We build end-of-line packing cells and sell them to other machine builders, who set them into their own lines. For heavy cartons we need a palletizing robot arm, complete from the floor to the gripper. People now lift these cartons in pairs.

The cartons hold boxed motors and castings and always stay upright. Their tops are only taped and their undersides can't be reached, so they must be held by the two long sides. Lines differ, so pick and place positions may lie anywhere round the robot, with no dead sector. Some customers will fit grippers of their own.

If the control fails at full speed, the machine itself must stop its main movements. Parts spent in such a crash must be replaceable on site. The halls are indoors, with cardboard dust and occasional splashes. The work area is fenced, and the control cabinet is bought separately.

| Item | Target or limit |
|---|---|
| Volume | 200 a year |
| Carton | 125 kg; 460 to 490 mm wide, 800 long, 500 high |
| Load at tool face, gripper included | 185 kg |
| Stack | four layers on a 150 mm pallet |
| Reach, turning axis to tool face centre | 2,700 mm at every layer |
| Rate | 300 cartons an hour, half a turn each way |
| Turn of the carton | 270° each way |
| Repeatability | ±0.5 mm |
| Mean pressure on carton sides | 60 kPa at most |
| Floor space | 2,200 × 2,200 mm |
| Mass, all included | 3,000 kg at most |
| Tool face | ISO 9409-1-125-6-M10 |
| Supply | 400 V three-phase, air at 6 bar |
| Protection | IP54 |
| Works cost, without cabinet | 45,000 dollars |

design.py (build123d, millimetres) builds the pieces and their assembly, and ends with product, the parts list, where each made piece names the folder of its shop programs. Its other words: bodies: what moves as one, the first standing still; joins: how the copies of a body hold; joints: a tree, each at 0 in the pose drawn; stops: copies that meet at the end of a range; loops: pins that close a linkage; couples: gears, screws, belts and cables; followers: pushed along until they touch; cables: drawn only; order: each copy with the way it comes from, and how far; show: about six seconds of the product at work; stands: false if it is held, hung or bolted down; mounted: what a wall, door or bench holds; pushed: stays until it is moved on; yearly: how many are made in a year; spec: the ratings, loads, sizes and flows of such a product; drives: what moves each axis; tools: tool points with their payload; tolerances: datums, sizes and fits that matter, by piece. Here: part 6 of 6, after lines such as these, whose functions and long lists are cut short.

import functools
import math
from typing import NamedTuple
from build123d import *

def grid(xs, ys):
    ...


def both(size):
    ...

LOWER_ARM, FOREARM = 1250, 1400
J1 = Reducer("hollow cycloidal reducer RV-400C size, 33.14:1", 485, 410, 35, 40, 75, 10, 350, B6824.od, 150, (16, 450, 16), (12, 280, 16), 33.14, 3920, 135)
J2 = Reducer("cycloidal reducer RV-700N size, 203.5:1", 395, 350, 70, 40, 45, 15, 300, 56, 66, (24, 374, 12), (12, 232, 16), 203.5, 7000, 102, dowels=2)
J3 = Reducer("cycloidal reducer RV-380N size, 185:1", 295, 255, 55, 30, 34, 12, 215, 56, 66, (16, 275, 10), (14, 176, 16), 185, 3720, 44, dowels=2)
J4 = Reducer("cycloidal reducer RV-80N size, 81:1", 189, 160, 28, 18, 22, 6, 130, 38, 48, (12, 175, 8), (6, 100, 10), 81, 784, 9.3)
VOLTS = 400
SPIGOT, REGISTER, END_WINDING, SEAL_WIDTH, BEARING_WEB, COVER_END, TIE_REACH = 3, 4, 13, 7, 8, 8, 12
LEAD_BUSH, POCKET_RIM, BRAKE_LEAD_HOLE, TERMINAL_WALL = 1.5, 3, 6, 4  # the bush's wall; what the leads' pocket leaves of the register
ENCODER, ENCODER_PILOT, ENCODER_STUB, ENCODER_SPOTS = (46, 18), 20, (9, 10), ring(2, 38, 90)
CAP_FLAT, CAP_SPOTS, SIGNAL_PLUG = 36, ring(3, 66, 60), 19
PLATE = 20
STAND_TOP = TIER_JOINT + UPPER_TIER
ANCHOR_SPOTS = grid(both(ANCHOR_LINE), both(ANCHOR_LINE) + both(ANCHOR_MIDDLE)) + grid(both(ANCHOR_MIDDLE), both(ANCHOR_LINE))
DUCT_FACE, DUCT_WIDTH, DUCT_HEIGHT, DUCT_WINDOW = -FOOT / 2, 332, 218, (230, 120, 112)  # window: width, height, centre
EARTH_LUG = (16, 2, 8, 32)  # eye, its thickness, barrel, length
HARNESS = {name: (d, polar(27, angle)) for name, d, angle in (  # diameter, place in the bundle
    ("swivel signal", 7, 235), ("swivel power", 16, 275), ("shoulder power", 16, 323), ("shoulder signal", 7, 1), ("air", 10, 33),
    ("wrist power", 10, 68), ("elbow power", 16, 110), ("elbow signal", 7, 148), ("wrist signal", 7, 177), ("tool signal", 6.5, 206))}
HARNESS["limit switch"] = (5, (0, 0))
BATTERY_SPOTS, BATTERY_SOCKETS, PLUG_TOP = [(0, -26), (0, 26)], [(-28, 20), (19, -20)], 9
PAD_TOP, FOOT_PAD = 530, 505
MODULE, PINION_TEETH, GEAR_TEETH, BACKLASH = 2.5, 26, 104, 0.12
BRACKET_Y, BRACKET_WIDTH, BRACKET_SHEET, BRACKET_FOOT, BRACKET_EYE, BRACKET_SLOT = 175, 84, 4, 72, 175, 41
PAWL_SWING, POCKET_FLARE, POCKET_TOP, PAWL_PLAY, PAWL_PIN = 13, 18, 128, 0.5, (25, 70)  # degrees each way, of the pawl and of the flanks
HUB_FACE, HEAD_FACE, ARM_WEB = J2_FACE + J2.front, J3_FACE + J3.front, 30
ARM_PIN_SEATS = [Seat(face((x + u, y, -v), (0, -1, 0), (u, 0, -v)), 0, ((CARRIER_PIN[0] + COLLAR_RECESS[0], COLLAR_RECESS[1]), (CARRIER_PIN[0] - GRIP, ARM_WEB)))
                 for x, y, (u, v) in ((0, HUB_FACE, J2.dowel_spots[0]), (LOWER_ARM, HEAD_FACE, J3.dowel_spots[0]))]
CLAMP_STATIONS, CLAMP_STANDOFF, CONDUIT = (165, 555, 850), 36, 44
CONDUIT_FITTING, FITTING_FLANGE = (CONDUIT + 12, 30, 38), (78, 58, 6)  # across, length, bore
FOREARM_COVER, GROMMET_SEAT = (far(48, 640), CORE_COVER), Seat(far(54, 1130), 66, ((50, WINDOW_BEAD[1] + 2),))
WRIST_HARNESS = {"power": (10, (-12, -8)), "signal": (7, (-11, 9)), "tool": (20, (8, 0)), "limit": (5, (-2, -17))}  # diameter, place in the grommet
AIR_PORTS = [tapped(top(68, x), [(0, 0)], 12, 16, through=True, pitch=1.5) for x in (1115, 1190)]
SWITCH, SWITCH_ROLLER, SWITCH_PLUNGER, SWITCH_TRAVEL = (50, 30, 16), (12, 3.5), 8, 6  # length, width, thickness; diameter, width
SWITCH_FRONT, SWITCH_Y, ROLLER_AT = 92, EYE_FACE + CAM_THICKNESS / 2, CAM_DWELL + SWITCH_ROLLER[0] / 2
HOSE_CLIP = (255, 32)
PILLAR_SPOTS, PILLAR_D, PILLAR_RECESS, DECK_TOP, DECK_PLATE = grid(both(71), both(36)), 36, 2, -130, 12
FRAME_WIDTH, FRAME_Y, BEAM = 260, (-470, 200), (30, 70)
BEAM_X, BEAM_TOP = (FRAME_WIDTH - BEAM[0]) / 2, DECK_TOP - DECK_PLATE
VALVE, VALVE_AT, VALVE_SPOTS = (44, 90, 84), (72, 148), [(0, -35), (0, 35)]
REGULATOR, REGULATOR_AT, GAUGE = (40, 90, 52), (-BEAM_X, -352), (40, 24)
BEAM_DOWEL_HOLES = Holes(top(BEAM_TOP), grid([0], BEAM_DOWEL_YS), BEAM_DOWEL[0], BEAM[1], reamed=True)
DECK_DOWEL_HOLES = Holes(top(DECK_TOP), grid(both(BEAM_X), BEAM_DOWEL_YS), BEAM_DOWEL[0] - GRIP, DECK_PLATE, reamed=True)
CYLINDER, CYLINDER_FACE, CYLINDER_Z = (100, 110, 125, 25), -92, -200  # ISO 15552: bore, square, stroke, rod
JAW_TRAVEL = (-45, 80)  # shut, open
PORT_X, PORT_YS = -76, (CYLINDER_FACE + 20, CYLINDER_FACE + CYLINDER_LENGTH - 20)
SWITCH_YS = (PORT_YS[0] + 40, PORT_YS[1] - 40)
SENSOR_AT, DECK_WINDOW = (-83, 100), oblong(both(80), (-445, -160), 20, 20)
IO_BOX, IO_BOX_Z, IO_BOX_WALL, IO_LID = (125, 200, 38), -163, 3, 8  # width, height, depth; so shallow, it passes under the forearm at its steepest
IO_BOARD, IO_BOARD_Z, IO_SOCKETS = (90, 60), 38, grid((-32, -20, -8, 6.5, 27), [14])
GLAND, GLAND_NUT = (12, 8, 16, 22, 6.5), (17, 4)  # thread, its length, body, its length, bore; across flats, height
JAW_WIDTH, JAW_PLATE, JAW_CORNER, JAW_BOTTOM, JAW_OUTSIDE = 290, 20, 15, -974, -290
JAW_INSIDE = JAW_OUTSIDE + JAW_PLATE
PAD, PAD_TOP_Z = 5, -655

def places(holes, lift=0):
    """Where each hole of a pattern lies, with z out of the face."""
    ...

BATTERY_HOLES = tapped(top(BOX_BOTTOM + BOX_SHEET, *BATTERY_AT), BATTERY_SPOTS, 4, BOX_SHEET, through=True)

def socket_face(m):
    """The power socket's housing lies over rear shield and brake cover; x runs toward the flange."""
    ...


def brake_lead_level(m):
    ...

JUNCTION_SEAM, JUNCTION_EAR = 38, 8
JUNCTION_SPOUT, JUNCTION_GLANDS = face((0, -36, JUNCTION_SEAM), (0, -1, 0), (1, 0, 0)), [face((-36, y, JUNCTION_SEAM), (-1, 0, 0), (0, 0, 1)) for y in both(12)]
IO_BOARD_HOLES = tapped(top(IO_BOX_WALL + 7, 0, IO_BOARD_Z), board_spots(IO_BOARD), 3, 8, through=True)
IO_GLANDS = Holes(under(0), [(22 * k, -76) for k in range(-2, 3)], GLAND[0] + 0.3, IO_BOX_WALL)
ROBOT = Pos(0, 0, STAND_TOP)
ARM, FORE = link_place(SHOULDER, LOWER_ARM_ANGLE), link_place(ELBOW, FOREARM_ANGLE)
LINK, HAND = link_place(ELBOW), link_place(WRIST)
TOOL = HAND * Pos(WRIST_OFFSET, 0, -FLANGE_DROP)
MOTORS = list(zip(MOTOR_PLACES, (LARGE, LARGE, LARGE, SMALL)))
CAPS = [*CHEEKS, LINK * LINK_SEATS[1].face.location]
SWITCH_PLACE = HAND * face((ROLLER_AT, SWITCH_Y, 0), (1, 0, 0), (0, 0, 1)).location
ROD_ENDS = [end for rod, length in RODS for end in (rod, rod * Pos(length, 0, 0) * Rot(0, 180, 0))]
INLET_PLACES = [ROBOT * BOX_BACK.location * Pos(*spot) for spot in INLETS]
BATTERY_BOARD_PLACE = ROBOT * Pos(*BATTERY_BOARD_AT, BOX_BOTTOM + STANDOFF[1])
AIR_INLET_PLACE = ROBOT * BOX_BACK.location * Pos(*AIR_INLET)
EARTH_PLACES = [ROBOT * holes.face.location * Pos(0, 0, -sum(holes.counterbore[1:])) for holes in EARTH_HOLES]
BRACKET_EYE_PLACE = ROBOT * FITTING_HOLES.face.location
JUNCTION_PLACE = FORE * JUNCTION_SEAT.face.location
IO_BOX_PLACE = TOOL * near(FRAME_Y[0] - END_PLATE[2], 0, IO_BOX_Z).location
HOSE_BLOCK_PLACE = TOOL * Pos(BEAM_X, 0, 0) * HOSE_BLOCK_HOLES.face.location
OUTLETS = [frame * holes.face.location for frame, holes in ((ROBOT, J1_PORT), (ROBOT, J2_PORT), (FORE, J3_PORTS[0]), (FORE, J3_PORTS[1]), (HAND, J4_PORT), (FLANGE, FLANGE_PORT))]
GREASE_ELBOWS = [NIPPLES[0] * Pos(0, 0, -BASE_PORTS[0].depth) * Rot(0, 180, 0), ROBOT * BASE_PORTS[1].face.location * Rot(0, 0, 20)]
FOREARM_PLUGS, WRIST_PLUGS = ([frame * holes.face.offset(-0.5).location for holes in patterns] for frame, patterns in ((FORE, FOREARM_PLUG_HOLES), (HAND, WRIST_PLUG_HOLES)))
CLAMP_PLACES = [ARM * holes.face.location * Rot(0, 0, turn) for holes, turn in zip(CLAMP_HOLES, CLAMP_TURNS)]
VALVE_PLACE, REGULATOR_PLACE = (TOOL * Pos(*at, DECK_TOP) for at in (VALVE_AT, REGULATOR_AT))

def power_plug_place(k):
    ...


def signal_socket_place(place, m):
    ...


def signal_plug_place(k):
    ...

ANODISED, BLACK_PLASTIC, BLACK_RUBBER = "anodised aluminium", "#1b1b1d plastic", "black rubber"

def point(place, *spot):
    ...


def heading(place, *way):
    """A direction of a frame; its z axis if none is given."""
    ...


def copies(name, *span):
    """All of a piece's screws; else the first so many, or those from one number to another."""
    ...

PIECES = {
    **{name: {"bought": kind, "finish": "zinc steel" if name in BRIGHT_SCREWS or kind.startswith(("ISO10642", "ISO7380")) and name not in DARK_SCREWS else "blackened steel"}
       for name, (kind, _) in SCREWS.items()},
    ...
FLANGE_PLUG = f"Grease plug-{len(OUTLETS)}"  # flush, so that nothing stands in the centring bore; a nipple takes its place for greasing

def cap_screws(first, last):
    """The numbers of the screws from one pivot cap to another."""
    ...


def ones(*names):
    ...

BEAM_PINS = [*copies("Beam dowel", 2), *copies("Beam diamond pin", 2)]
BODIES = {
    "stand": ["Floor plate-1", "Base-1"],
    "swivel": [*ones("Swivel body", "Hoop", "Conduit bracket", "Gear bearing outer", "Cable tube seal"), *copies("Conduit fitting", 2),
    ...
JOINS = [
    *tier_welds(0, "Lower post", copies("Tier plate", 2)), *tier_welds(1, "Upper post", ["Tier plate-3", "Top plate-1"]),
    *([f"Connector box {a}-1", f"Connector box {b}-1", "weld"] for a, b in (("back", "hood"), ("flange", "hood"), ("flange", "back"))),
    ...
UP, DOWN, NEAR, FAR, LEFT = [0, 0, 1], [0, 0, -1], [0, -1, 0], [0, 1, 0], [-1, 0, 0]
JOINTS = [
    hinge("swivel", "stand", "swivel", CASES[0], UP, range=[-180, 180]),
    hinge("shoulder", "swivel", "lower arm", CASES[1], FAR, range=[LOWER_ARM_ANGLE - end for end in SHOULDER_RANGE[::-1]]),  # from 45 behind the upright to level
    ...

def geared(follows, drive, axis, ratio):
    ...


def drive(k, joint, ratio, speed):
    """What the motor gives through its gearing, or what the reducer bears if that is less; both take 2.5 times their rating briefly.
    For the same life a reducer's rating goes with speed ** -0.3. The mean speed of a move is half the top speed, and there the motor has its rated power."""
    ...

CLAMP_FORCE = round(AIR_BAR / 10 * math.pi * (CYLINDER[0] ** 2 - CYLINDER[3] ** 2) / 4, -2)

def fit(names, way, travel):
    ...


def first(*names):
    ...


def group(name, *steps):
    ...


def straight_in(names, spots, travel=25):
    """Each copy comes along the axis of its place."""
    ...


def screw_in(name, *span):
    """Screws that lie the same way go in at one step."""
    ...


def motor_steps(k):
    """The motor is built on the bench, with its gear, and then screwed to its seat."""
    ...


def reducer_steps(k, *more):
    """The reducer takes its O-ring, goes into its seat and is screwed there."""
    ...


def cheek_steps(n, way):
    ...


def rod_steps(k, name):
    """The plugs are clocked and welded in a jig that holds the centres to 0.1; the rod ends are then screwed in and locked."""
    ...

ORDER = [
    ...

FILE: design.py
    group("wrist", first("Wrist housing-1"), fit("Hose clip-1", UP, 140), *screw_in("Hose clip screw"), *reducer_steps(3), fit("Tool flange-1", DOWN, 15), *screw_in("J4 carrier screw"),
          *straight_in([FLANGE_PLUG], OUTLETS), *straight_in(copies("Wrist plug", len(WRIST_PLUGS)), WRIST_PLUGS), *motor_steps(3)),
    # A tapered roller bearing comes apart: the near cone is pressed against the shaft's head on the bench, and the far one slides on before the nut
    group("wrist shaft", first("Wrist shaft-1"), fit("Pivot bearing cone-1", FAR, 230)),
    fit("Limit cam-1", FAR, 20), *screw_in("Limit cam screw"), fit("@wrist", heading(FORE, 1, 0, 0), 200), *cheek_steps(1, NEAR), *cheek_steps(2, FAR), fit("@wrist shaft", NEAR, 250),
    fit("Pivot bearing cone-2", FAR, 60), fit("Wrist lock nut-1", FAR, 30), *straight_in(copies("Pivot cap", 2), CAPS), *screw_in("Pivot cap screw", *cap_screws(1, 2)),
    fit(ones("Limit switch", "Limit switch plunger"), UP, 120), *screw_in("Limit switch screw"),
    *rod_steps(0, "rear rod"), *rod_steps(1, "front rod"),

    group("gripper mount", first("Gripper adapter-1"), fit("Tool pin-1", UP, 30), fit(copies("Gripper pillar", 4), DOWN, 20), *screw_in("Pillar top screw")),
    fit("@gripper mount", DOWN, 20), *screw_in("Tool screw"),
    group("cylinder", first(*ones("Clamp cylinder", "Piston rod")), fit("Cylinder mount-1", NEAR, 140), *screw_in("Cylinder screw")),
    group("moving jaw", first("Jaw head-1"), fit("Moving jaw-1", DOWN, 20), *screw_in("Moving jaw screw"), fit(copies("Jaw gusset", 2), NEAR, 100), *screw_in("Gusset top screw"), *screw_in("Gusset side screw"),
          fit(copies("Jaw brace", 2), FAR, 110), *screw_in("Brace top screw"), *screw_in("Brace front screw"), *screw_in("Brace back screw"),
          fit("Rod lug-1", UP, 20), *screw_in("Lug screw"), fit("Jaw pad-1", FAR, 20)),
    group("gripper", first("Gripper deck-1"), fit(copies("Deck grommet", 3), UP, 20), fit(BEAM_PINS, DOWN, 20),
          fit(copies("Gripper beam", 2), DOWN, 25), *screw_in("Beam screw"), fit("@cylinder", DOWN, 130), *screw_in("Cylinder mount screw"),
          fit(copies("Guide rail", 2), DOWN, 20), *screw_in("Rail screw"), fit(copies("Carriage", 4), NEAR, 320), fit("@moving jaw", NEAR, 320), *screw_in("Carriage screw"),
          fit(ones("Piston rod nut", "Floating coupling"), NEAR, 50), *screw_in("Floating coupling screw"), fit("Gripper end plate-1", NEAR, 20), *screw_in("End plate screw"), fit("Fixed jaw-1", FAR, 40), *screw_in("Fixed jaw screw"),
          fit(copies("Jaw rib", 2), FAR, 20), *screw_in("Rib screw"), fit("Jaw pad-2", NEAR, 20), fit(ones("Clamp valve", "Clamp regulator"), UP, 20), *screw_in("Valve screw"), *screw_in("Regulator screw"),
          fit("Carton sensor-1", UP, 45), fit("Hose coupling-1", [1, 0, 0], 20), *screw_in("Coupling screw"),
          fit("Terminal box-1", NEAR, 20), *screw_in("Terminal box screw"), fit(copies("Cable gland", 5), FAR, 15), fit(copies("Cable gland nut", 5), NEAR, 70),
          fit("Gripper board-1", NEAR, 70), *screw_in("Gripper board screw"), fit("Terminal box lid-1", NEAR, 20), *screw_in("Lid screw")),
    fit("@gripper", DOWN, 120), *({"put": copies("Pillar washer", k, k + 1), "path": [[0, 0, -25], [aside, 0, 0], [0, 0, -100]]} for k, aside in zip((1, 3), both(8))), *screw_in("Pillar foot screw"),
]

# ---------------------------------------------------------------- cables and hoses


def on(body, frame, *corners):
    return [(body, (frame * Pos(*corner)).position) for corner in corners]


def cable(d, *corners, finish=BLACK_RUBBER, bend=3.4):
    """It runs straight from corner to corner, and round each at so many diameters."""
    bodies, spots = zip(*corners)
    legs = [b - a for a, b in zip(spots, spots[1:])]
    ways = [leg.normalized() for leg in legs]
    wanted = [0, *(bend * d * math.tan(math.radians(a.get_angle(b) / 2)) for a, b in zip(ways, ways[1:])), 0]
    room = [min(1, leg.length / max(a + b, 1)) for leg, a, b in zip(legs, wanted, wanted[1:])]
    through = [(bodies[0], spots[0], ways[0])]
    for k in range(1, len(legs)):
        cut = wanted[k] * min(room[k - 1:k + 1])
        through += [(bodies[k], spots[k] - ways[k - 1] * cut, ways[k - 1]), (bodies[k], spots[k] + ways[k] * cut, ways[k])]
    through.append((bodies[-1], spots[-1], ways[-1]))
    kept = [p for p, q in zip(through, [None, *through]) if q is None or (p[1] - q[1]).length > 0.5]
    return {"d": d, "finish": finish, "through": [[body, [round(s, 1) for s in spot], [round(s, 3) for s in way]] for body, spot, way in kept]}


MOTOR_BODIES = ("swivel", "swivel", "forearm", "wrist")


def to_plug(k, power, straight):
    """The last two corners of a cable that ends in an angled plug."""
    place, d = (power_plug_place(k), MOTORS[k][1].socket[1]) if power else (signal_plug_place(k), SIGNAL_PLUG)
    return on(MOTOR_BODIES[k], place, (0, 1.1 * d + straight, 1.4 * d), (0, 1.1 * d, 1.4 * d))


def up_the_tube(name, start, rise):
    """From a socket's back through the clamp in the base's window, and up the cable tube through the clamp on the deck; it twists between the two."""
    x, y = HARNESS[name][1]
    level = DUCT_WINDOW[2] - x
    return [*on("stand", start, (0, 0, -14), (0, 0, -50)), *on("stand", ROBOT, (DUCT_FACE - 40, y, level), (x, y, level)), *on("swivel", ROBOT, (x, y, rise))]


def to_motor(name, start, rise, *corners, **look):
    return cable(HARNESS[name][0], *up_the_tube(name, start, rise), *corners, **look)


def to_conduit(name, start, **look):
    eye, (x, z) = FOOT_PAD + BRACKET_EYE, IN_CONDUIT[name]
    return to_motor(name, start, eye + z, *on("swivel", ROBOT, (x, 110, eye + z), (x, BRACKET_Y + BRACKET_SHEET + CONDUIT_FITTING[1], eye + z)), **look)


def from_lug(k, straight):
    _, thickness, barrel, length = EARTH_LUG
    return on("stand", EARTH_PLACES[k] * Pos(length, 0, barrel / 2 + thickness), (0, 0, 0), (straight, 0, 0))


def supply(k, d, x):
    """It hangs behind the stand and runs off along the floor to the cabinet."""
    floor = PLATE + d / 2 - STAND_TOP
    return cable(d, *on("stand", INLET_PLACES[k], (-68.5, 0, 68), (-190, 0, 68)), *on("stand", ROBOT, (x, 280, -200), (x - 42, 290, -1000), (x - 8, 310, floor), (x + 30, 990, floor)), bend=150 / d)


def motor_leads(k):
    """Three phases, earth and the thermistor pair turn in the rear shield's pocket and pass its bush to the power socket, which the brake's pair reaches through the cover.
    The encoder's lead goes to the signal socket."""
    (place, m), body = MOTORS[k], MOTOR_BODIES[k]
    (hole, core, _), winding, contacts = m.leads, m.middle - m.stack / 2 - END_WINDING, m.flat + m.terminal[2] - TERMINAL_WALL
    turn = m.neck / 2 - POCKET_RIM - 3.1 * core
    lines = [*((core, y, z) for y, z in grid(both(core / 2 + 0.05), both(core / 2 + 0.05))), (2, hole / 2 - LEAD_BUSH - 1.05, 0)]
    return [*(cable(d, *on(body, place, (turn + z - core / 2, y, winding), (turn + z - core / 2, y, m.lead_level + z), (contacts, y, m.lead_level + z)), bend=3.1 * core / d) for d, y, z in lines),
            cable(2, *on(body, place, (m.brake[0] / 2, 0, brake_lead_level(m)), (m.flat + 3, 0, brake_lead_level(m)), (contacts, 0, socket_face(m).origin.Z - m.socket[0] / 3))),
            cable(3, *on(body, signal_socket_place(place, m), (0, 0, ENCODER[0] / 2 - CAP_FLAT), (0, 0, -7)))]


def from_conduit(name, *corners):
    """Out of the conduit's end, through the junction's spout."""
    x, z = IN_CONDUIT[name]
    return on("forearm", JUNCTION_PLACE, (x, JUNCTION_SPOUT.origin.Y - 38, JUNCTION_SPOUT.origin.Z + z), *corners)


def into_the_forearm(name, x, y):
    """It turns in the junction, and passes the window into the forearm's channel."""
    return from_conduit(name, (x, y, JUNCTION_SPOUT.origin.Z + IN_CONDUIT[name][1]), (x, y, -62))


def to_wrist(name, start, out, *corners):
    """Along the forearm's channel and out through the grommet, in a bow that feeds the wrist's swing."""
    (d, (x, across)), u = WRIST_HARNESS[name], GROMMET_SEAT.face.origin.X
    return cable(d, *start, *on("forearm", FORE, (u + x, -28, -across), (u + x, out, -across)), *corners, bend=3.1)


def through_gland(name, k, x, straight):
    gland = JUNCTION_GLANDS[k]
    return [*from_conduit(name, (x, gland.origin.Y, JUNCTION_SEAM)), *on("forearm", JUNCTION_PLACE * gland.location, (0, 0, 14 + straight))]


def to_socket(body, board, socket, straight):
    return on(body, board, (*socket, PLUG_TOP + straight), (*socket, PLUG_TOP))


def to_terminal_box(k, *corners):
    """Through a gland in the box's back, behind which its sheath ends."""
    x, y = IO_GLANDS.spots[k]
    return [*on("gripper", TOOL, *corners), *on("gripper", IO_BOX_PLACE, (x, -y, -45), (x, -y, GLAND[1]))]

def cores(k):
    """From there to a terminal of the board."""
    (x, y), board = IO_GLANDS.spots[k], IO_BOARD_HOLES.face
    return cable(2.5, *on("gripper", IO_BOX_PLACE, (x, -y, GLAND[1]), (x, -y, board.origin.Z + PLUG_TOP + 9)), *to_socket("gripper", IO_BOX_PLACE * board.location, IO_SOCKETS[k], 9))


POWER_IN, SIGNAL_IN = INLET_PLACES
CLAMPS = [place * Pos(0, 0, CLAMP_STANDOFF) for place in CLAMP_PLACES]
IN_CONDUIT = {"elbow power": (0, 7.8), "wrist power": (-9.6, -4.2), "wrist signal": (0, -4.2), "air": (9.6, -4.2), "elbow signal": (-3.6, -11.6), "tool signal": (3.6, -11.6),
              "limit switch": (-11.5, 5)}
AIR_TEE, SLEEVE_MOUTH = (on("forearm", FORE, (x, -28, 0)) for x in (330, 400))
BLUE_HOSE, SLEEVE, EARTH_LEAD = "#2a6fc0 plastic", "#8c8c8c plastic", "#8fb030 plastic"
GLAND_LEVEL = IO_BOX_Z - IO_GLANDS.spots[0][1]

# The cabinet holds the drives, the brake outputs, the 24 V supply and the two-channel stop circuit, which takes off torque and brake voltage.
# Rail         Source                 Rating                Load, and the cable that reaches it
# 400 V 3~     drives 1, 2 and 3      32 A, 80 A briefly    swivel, shoulder and elbow stators, 4 x 6 mm2 each
# 400 V 3~     drive 4                7 A, 18 A briefly     wrist stator, 4 x 1.5 mm2
# 24 V         four brake outputs     1.7 A each            brakes, a screened pair in each motor's power cable
# 5 V          the drives             0.2 A each            encoders, by the signal cables; thermistors, a second pair in each power cable
# earth        the cabinet's bar      6 and 16 mm2          each motor and the base by the power cable; the base again by a bonding conductor
# 3.6 V        battery, by its board  0.1 mA each           the encoders' turn counters, a pair in each signal cable
# 24 V         tool I/O               1 A                   gripper board: two valve coils, two reed switches, pressure switch, carton sensor; in the tool hose
# 24 V         the stop circuit       0.1 A each channel    the limit switch's two contacts, by a cable of their own
# air, 6 bar   the works' main        10 mm hose            regulator and clamp valve by the tool hose, and two outlets on the forearm
# Each motor has its own two cables, unbroken from the base's sockets to its plugs. In the forearm's channel the air is teed to the outlets, and goes with the tool's
# signal cable into the tool hose, which is a sleeve. The tees, and what lies in conduit and sleeve, aren't drawn
# A cable is changed with its plugs on. At the base its module (34 x 15), or its insert where two share one, unclips from the socket, and that end passes the cable tube and the forearm's windows.
# Everywhere else it is laid in from the side: the conduit and the grommets are slit, the clamps hinged, the fitting and the junction divided, and the bracket open.
CABLES = [
    supply(0, 32, -563), supply(1, 22, -534),
    cable(5, *from_lug(0, 18), *on("stand", ROBOT, (DUCT_FACE - 50, 10, 180), (DUCT_FACE - 110, -50, 160)), *on("stand", POWER_IN, (35, 0, -35), (35, 0, -14)), finish=EARTH_LEAD),
    cable(7, *from_lug(1, 30), *on("stand", ROBOT, (-440, 525, 10), (-440, 525, PLATE + 4 - STAND_TOP), (-470, 990, PLATE + 4 - STAND_TOP)), finish=EARTH_LEAD),
    to_motor("swivel power", POWER_IN * Pos(-10, -8), 700, *on("swivel", ROBOT, (96, -96, 700), (104, -176, 575)), *to_plug(0, True, 110)),
    to_motor("swivel signal", SIGNAL_IN * Pos(10, -8), 783, *to_plug(0, False, 60)),
    to_motor("shoulder power", POWER_IN * Pos(-28, -8), 630, *on("swivel", ROBOT, (125, -75, 630), (150, -225, 548)), *to_plug(1, True, 110)),
    to_motor("shoulder signal", SIGNAL_IN * Pos(-20, -8), 600, *on("swivel", ROBOT, (128, -40, 600), (180, -220, 570), (290, -340, 580)), *to_plug(1, False, 60), finish=SLEEVE),
    to_conduit("elbow power", POWER_IN * Pos(10, 8)), to_conduit("wrist power", POWER_IN * Pos(-12, 11)), to_conduit("air", AIR_INLET_PLACE * Pos(0, 0, 1), finish=BLUE_HOSE),
    *(to_conduit(name, SIGNAL_IN * Pos(20, y)) for name, y in (("elbow signal", 10), ("wrist signal", 0), ("tool signal", -10))), to_conduit("limit switch", SIGNAL_IN * Pos(0, 8)),
    # The conduit's loop behind the shoulder is long enough for the whole range of axis 2
    cable(CONDUIT, *on("swivel", BRACKET_EYE_PLACE, (0, 0, CONDUIT_FITTING[1]), (0, 0, 400)), *on("swivel", ROBOT, (190, 590, 930)), *on("lower arm", CLAMPS[0], (-235, 0, 0), (58, 0, 0)),
          *on("lower arm", CLAMPS[1], (-100, 0, 0), (110, 0, 0)), *on("lower arm", CLAMPS[2], (-70, 0, 0), (150, 0, 0)), *on("lower arm", ROBOT, (782, -112, 1676)),
          *on("forearm", ROBOT, (690, -125, 1225), (975, -129, 1385)), *on("forearm", JUNCTION_PLACE * JUNCTION_SPOUT.location, (0, 0, 110), (0, 0, 38)), bend=3.1),
    cable(HARNESS["elbow power"][0], *through_gland("elbow power", 1, 10, 52), *on("forearm", FORE, (135, -215, -75), (200, -282, -161)), *to_plug(2, True, 60), bend=3.1),
    cable(HARNESS["elbow signal"][0], *through_gland("elbow signal", 0, -6, 34), *on("forearm", FORE, (118, -150, -120), (-10, -215, -205), (-110, -354, -150)), *to_plug(2, False, 50)),
    to_wrist("power", into_the_forearm("wrist power", -6, -20), 205, *on("wrist", HAND, (-20, 98, 100), (150, 78, 84)), *to_plug(3, True, 45)),
    to_wrist("signal", into_the_forearm("wrist signal", 0, -6), 218, *on("wrist", HAND, (-20, 110, 96), (140, 86, 100), (250, 76, 110)), *to_plug(3, False, 50)),
    to_wrist("limit", into_the_forearm("limit switch", -10, 0), 195, *on("wrist", HAND, (-20, 80, 104), (110, 72, 84), (168, 68, 60)), *on("wrist", SWITCH_PLACE, *((0, 0, SWITCH_FRONT + SWITCH[0] - ROLLER_AT + z) for z in (26, 0)))),
    cable(HARNESS["air"][0], *into_the_forearm("air", 14, -10), *AIR_TEE, *SLEEVE_MOUTH, finish=BLUE_HOSE),
    cable(HARNESS["tool signal"][0], *into_the_forearm("tool signal", 6, -22), *SLEEVE_MOUTH),
    # Beside the gripper the tool hose lies in a loop that is long enough for a turn each way
    to_wrist("tool", SLEEVE_MOUTH, 185, *on("wrist", HAND, (-25, 82, 86), (70, 74, 74), (150, 72, 40), (150, -86, HOSE_CLIP[1])),
             *on("wrist", HAND, (345, -86, HOSE_CLIP[1]), (355, -55, 205), (470, -100, 195), (435, -150, -80)),
             *on("gripper", TOOL, (120, -30, -50), (112, 330, -55)), *on("gripper", HOSE_BLOCK_PLACE, (0, 650, 28), (0, 27, 28))),
    *(cable(8, *AIR_TEE, *on("forearm", FORE, (420, 0, z), (x - 60, 0, z), (x, 0, z + 8), (x, 0, 57)), finish=BLUE_HOSE) for x, z in ((AIR_PORTS[0].face.origin.X, 18), (AIR_PORTS[1].face.origin.X, -24))),
    cable(6, *on("stand", GREASE_ELBOWS[0], (20, 0, 12), (53, 0, 12)), *on("stand", GREASE_ELBOWS[1], (120, 0, 12), (20, 0, 12))),
    *(lead for k in range(4) for lead in motor_leads(k)),
    cable(3, *on("stand", ROBOT * BATTERY_HOLES.face.location, (-20, 0, 20), (-20, 0, 34)), *to_socket("stand", BATTERY_BOARD_PLACE, BATTERY_SOCKETS[0], 20)),
    cable(5, *on("stand", SIGNAL_IN, (-32, 0, -14), (-32, 0, -50)), *to_socket("stand", BATTERY_BOARD_PLACE, BATTERY_SOCKETS[1], 30)),
    cable(10, *on("gripper", HOSE_BLOCK_PLACE, (-20, 0, 26), (-56, 0, 26)), *on("gripper", REGULATOR_PLACE, (80, 0, 22), (REGULATOR[0] / 2, 0, 22))),
    cable(10, *on("gripper", REGULATOR_PLACE, (0, 18 - REGULATOR[1] / 2, 30), (0, -75, 30), (-68, -75, 10), (-68, 60, -20), (0, 200, 24), (110, 255, 20), (110, 420, 20)),
          *on("gripper", VALVE_PLACE, (0, -70, 20), (0, 18 - VALVE[1] / 2, 20))),
    *(cable(8, *on("gripper", VALVE_PLACE, (-VALVE[0] / 2, along, z)), *on("gripper", TOOL, *((x, y, DECK_TOP + z) for x, y in (*corners, (PORT_X, port))), (PORT_X, port, CYLINDER_Z + 24)), finish=BLUE_HOSE)
      for along, z, port, corners in ((3, 34, PORT_YS[1], []), (-14, 38, PORT_YS[0], [(-20, VALVE_AT[1] - 14), (-20, PORT_YS[0])]))),
    cable(6.5, *on("gripper", HOSE_BLOCK_PLACE, (0, -27, 28), (0, -75, 28)), *to_terminal_box(4, (158, -395, GLAND_LEVEL), (44, -395, GLAND_LEVEL))),
    cable(5, *on("gripper", VALVE_PLACE, (-VALVE[0] / 2, 0, 68), (-50, 0, 68)), *to_terminal_box(3)),
    cable(4, *on("gripper", TOOL * Pos(*SENSOR_AT, DECK_TOP), (0, 0, 28), (0, 0, 68)), *to_terminal_box(2, (0, 100, GLAND_LEVEL))),
    *(cable(3, *to_terminal_box(k, (CYLINDER[1] / 2 + 4, y, CYLINDER_Z), (x - PORT_X, y, CYLINDER_Z), (x - PORT_X, PORT_YS[0], CYLINDER_Z + 20), (x - PORT_X, PORT_YS[0], -100), (IO_GLANDS.spots[k][0], -200, -95),
                                (IO_GLANDS.spots[k][0], -260, GLAND_LEVEL))) for k, (x, y) in enumerate(zip(both(1.8), SWITCH_YS))),
    *map(cores, range(len(IO_SOCKETS))),
]

BEAM_PIN_ZONE, ARM_PIN_ZONE = 0.06, 0.12  # a pin hole is cut in one set-up with the hole or register that it works with


def pinned(datums, holes, zone):
    return {"datums": datums, "features": [{"at": at, "position": zone} for at in holes]}


DECK_PIN_AXES, BEAM_PIN_AXES = ([point(place) for place in places(holes, -holes.depth / 2)] for holes in (DECK_DOWEL_HOLES, BEAM_DOWEL_HOLES))
TOLERANCES = {
    "Gripper deck": pinned([[BEAM_X, 0, BEAM_TOP], DECK_PIN_AXES[0]], DECK_PIN_AXES[1:], BEAM_PIN_ZONE),
    "Gripper beam": pinned([[0, 0, BEAM_TOP], BEAM_PIN_AXES[0]], BEAM_PIN_AXES[1:], BEAM_PIN_ZONE),
    "Lower arm": pinned([[J2.hub / 8, HUB_FACE, 0], [J2.hub / 2, HUB_FACE - 2, 0], [LOWER_ARM + J3.hub / 2, HEAD_FACE - 2, 0]],
                        [point(seat.face.location, 0, 0, -ARM_WEB / 2) for seat in ARM_PIN_SEATS], ARM_PIN_ZONE),
}

CARTON_KG, GRIPPER_KG = 125, 60
PAYLOAD = CARTON_KG + GRIPPER_KG  # at the flange

product = {
    "name": "Four-axis palletizing robot on its stand",
    "yearly": 200,
    "pieces": PIECES,
    "bodies": BODIES,
    "joins": JOINS,
    "joints": JOINTS,
    "stops": [{"joint": "jaw", "at": end, "between": ["Piston rod-1", "Clamp cylinder-1"]} for end in JAW_TRAVEL]
    + [{"joint": "pawl", "at": end, "between": ["Stop pawl-1", "Base-1"]} for end in (0, 2 * PAWL_SWING)]
    + [{"joint": "limit plunger", "at": end, "between": ["Limit switch plunger-1", "Limit switch-1"]} for end in (0, SWITCH_TRAVEL)],
    "followers": [{"joint": "pawl", "between": ["Stop pawl-1", "Swivel body-1"], "pushed": True},
                  {"joint": "limit plunger", "between": ["Limit switch plunger-1", "Limit cam-1"], "toward": -1}],
    "loops": [{"between": ["rear rod", "elbow link"], "at": point(ROD_ENDS[1]), "axis": FAR}, {"between": ["front rod", "wrist"], "at": point(ROD_ENDS[3]), "axis": FAR}],
    "couples": [geared("centre gear", "swivel", "J1", -J1.ratio),
                {"follows": "swivel rotor", "drive": "centre gear", "ratio": -GEAR_TEETH / PINION_TEETH, "between": ["Pinion-1", "Centre gear-1"]},
                geared("shoulder rotor", "shoulder", "J2", J2.ratio), geared("elbow rotor", "elbow", "J3", -J3.ratio), geared("flange rotor", "flange", "J4", J4.ratio)],
    # Axis 2 has no balancer. The controller lowers its acceleration with reach and load, so that the RMS torque of a cycle stays under its rating.
    "drives": [drive(0, "swivel", J1.ratio * GEAR_TEETH / PINION_TEETH, 120), drive(1, "shoulder", J2.ratio, 110), drive(2, "elbow", J3.ratio, 110), drive(3, "flange", J4.ratio, 300),
               {"joint": "jaw", "by": ["Clamp cylinder-1", "Piston rod-1"], "rated": CLAMP_FORCE, "peak": CLAMP_FORCE, "speed": 300}],
    # The wrist hangs level, so the front rod, not the elbow's drive, bears the moment of the load about the wrist pivot.
    "tools": [{"on": "Gripper deck-1", "at": point(TOOL, 0, 0, JAW_BOTTOM + 150), "payload_kg": CARTON_KG}],
    "cables": CABLES,
    "order": ORDER,
    "tolerances": TOLERANCES,
    "show": [
        {"move": {"jaw": 80, "shoulder": 8, "elbow": 4}, "seconds": 0.7},
        {"move": {"jaw": -20}, "seconds": 0.5},
        {"move": {"shoulder": -30, "elbow": 5}, "seconds": 1},
        {"move": {"swivel": 100, "flange": -190}, "seconds": 1.9},
        {"move": {"shoulder": 38, "elbow": 55}, "seconds": 1.2},
        {"move": {"jaw": 60}, "seconds": 0.4},
        {"move": {"shoulder": -10, "elbow": 30}, "seconds": 0.8},
        {"move": {"swivel": 0, "shoulder": 0, "elbow": 0, "flange": 0, "jaw": 0}, "seconds": 1.4}],
    "stands": False,
    "mounted": ["Floor plate-1", *copies("Floor anchor", len(ANCHOR_SPOTS))],  # it works inside a fence whose gate is in the stop circuit
    "spec": {"grams": 2565000, "volts": VOLTS, "ip": 54, "mates": [["Tool flange-1", "PCD 125"]],
             "loads": [{"on": "Tool flange-1", "newtons": 10 * PAYLOAD, "way": DOWN},
                       *({"on": jaw, "newtons": CLAMP_FORCE, "way": way, "at": point(TOOL, 0, y, (JAW_BOTTOM + PAD_TOP_Z) / 2)}
                         for jaw, way, y in (("Moving jaw-1", NEAR, JAW_INSIDE), ("Fixed jaw-1", FAR, FRAME_Y[1])))]},
}
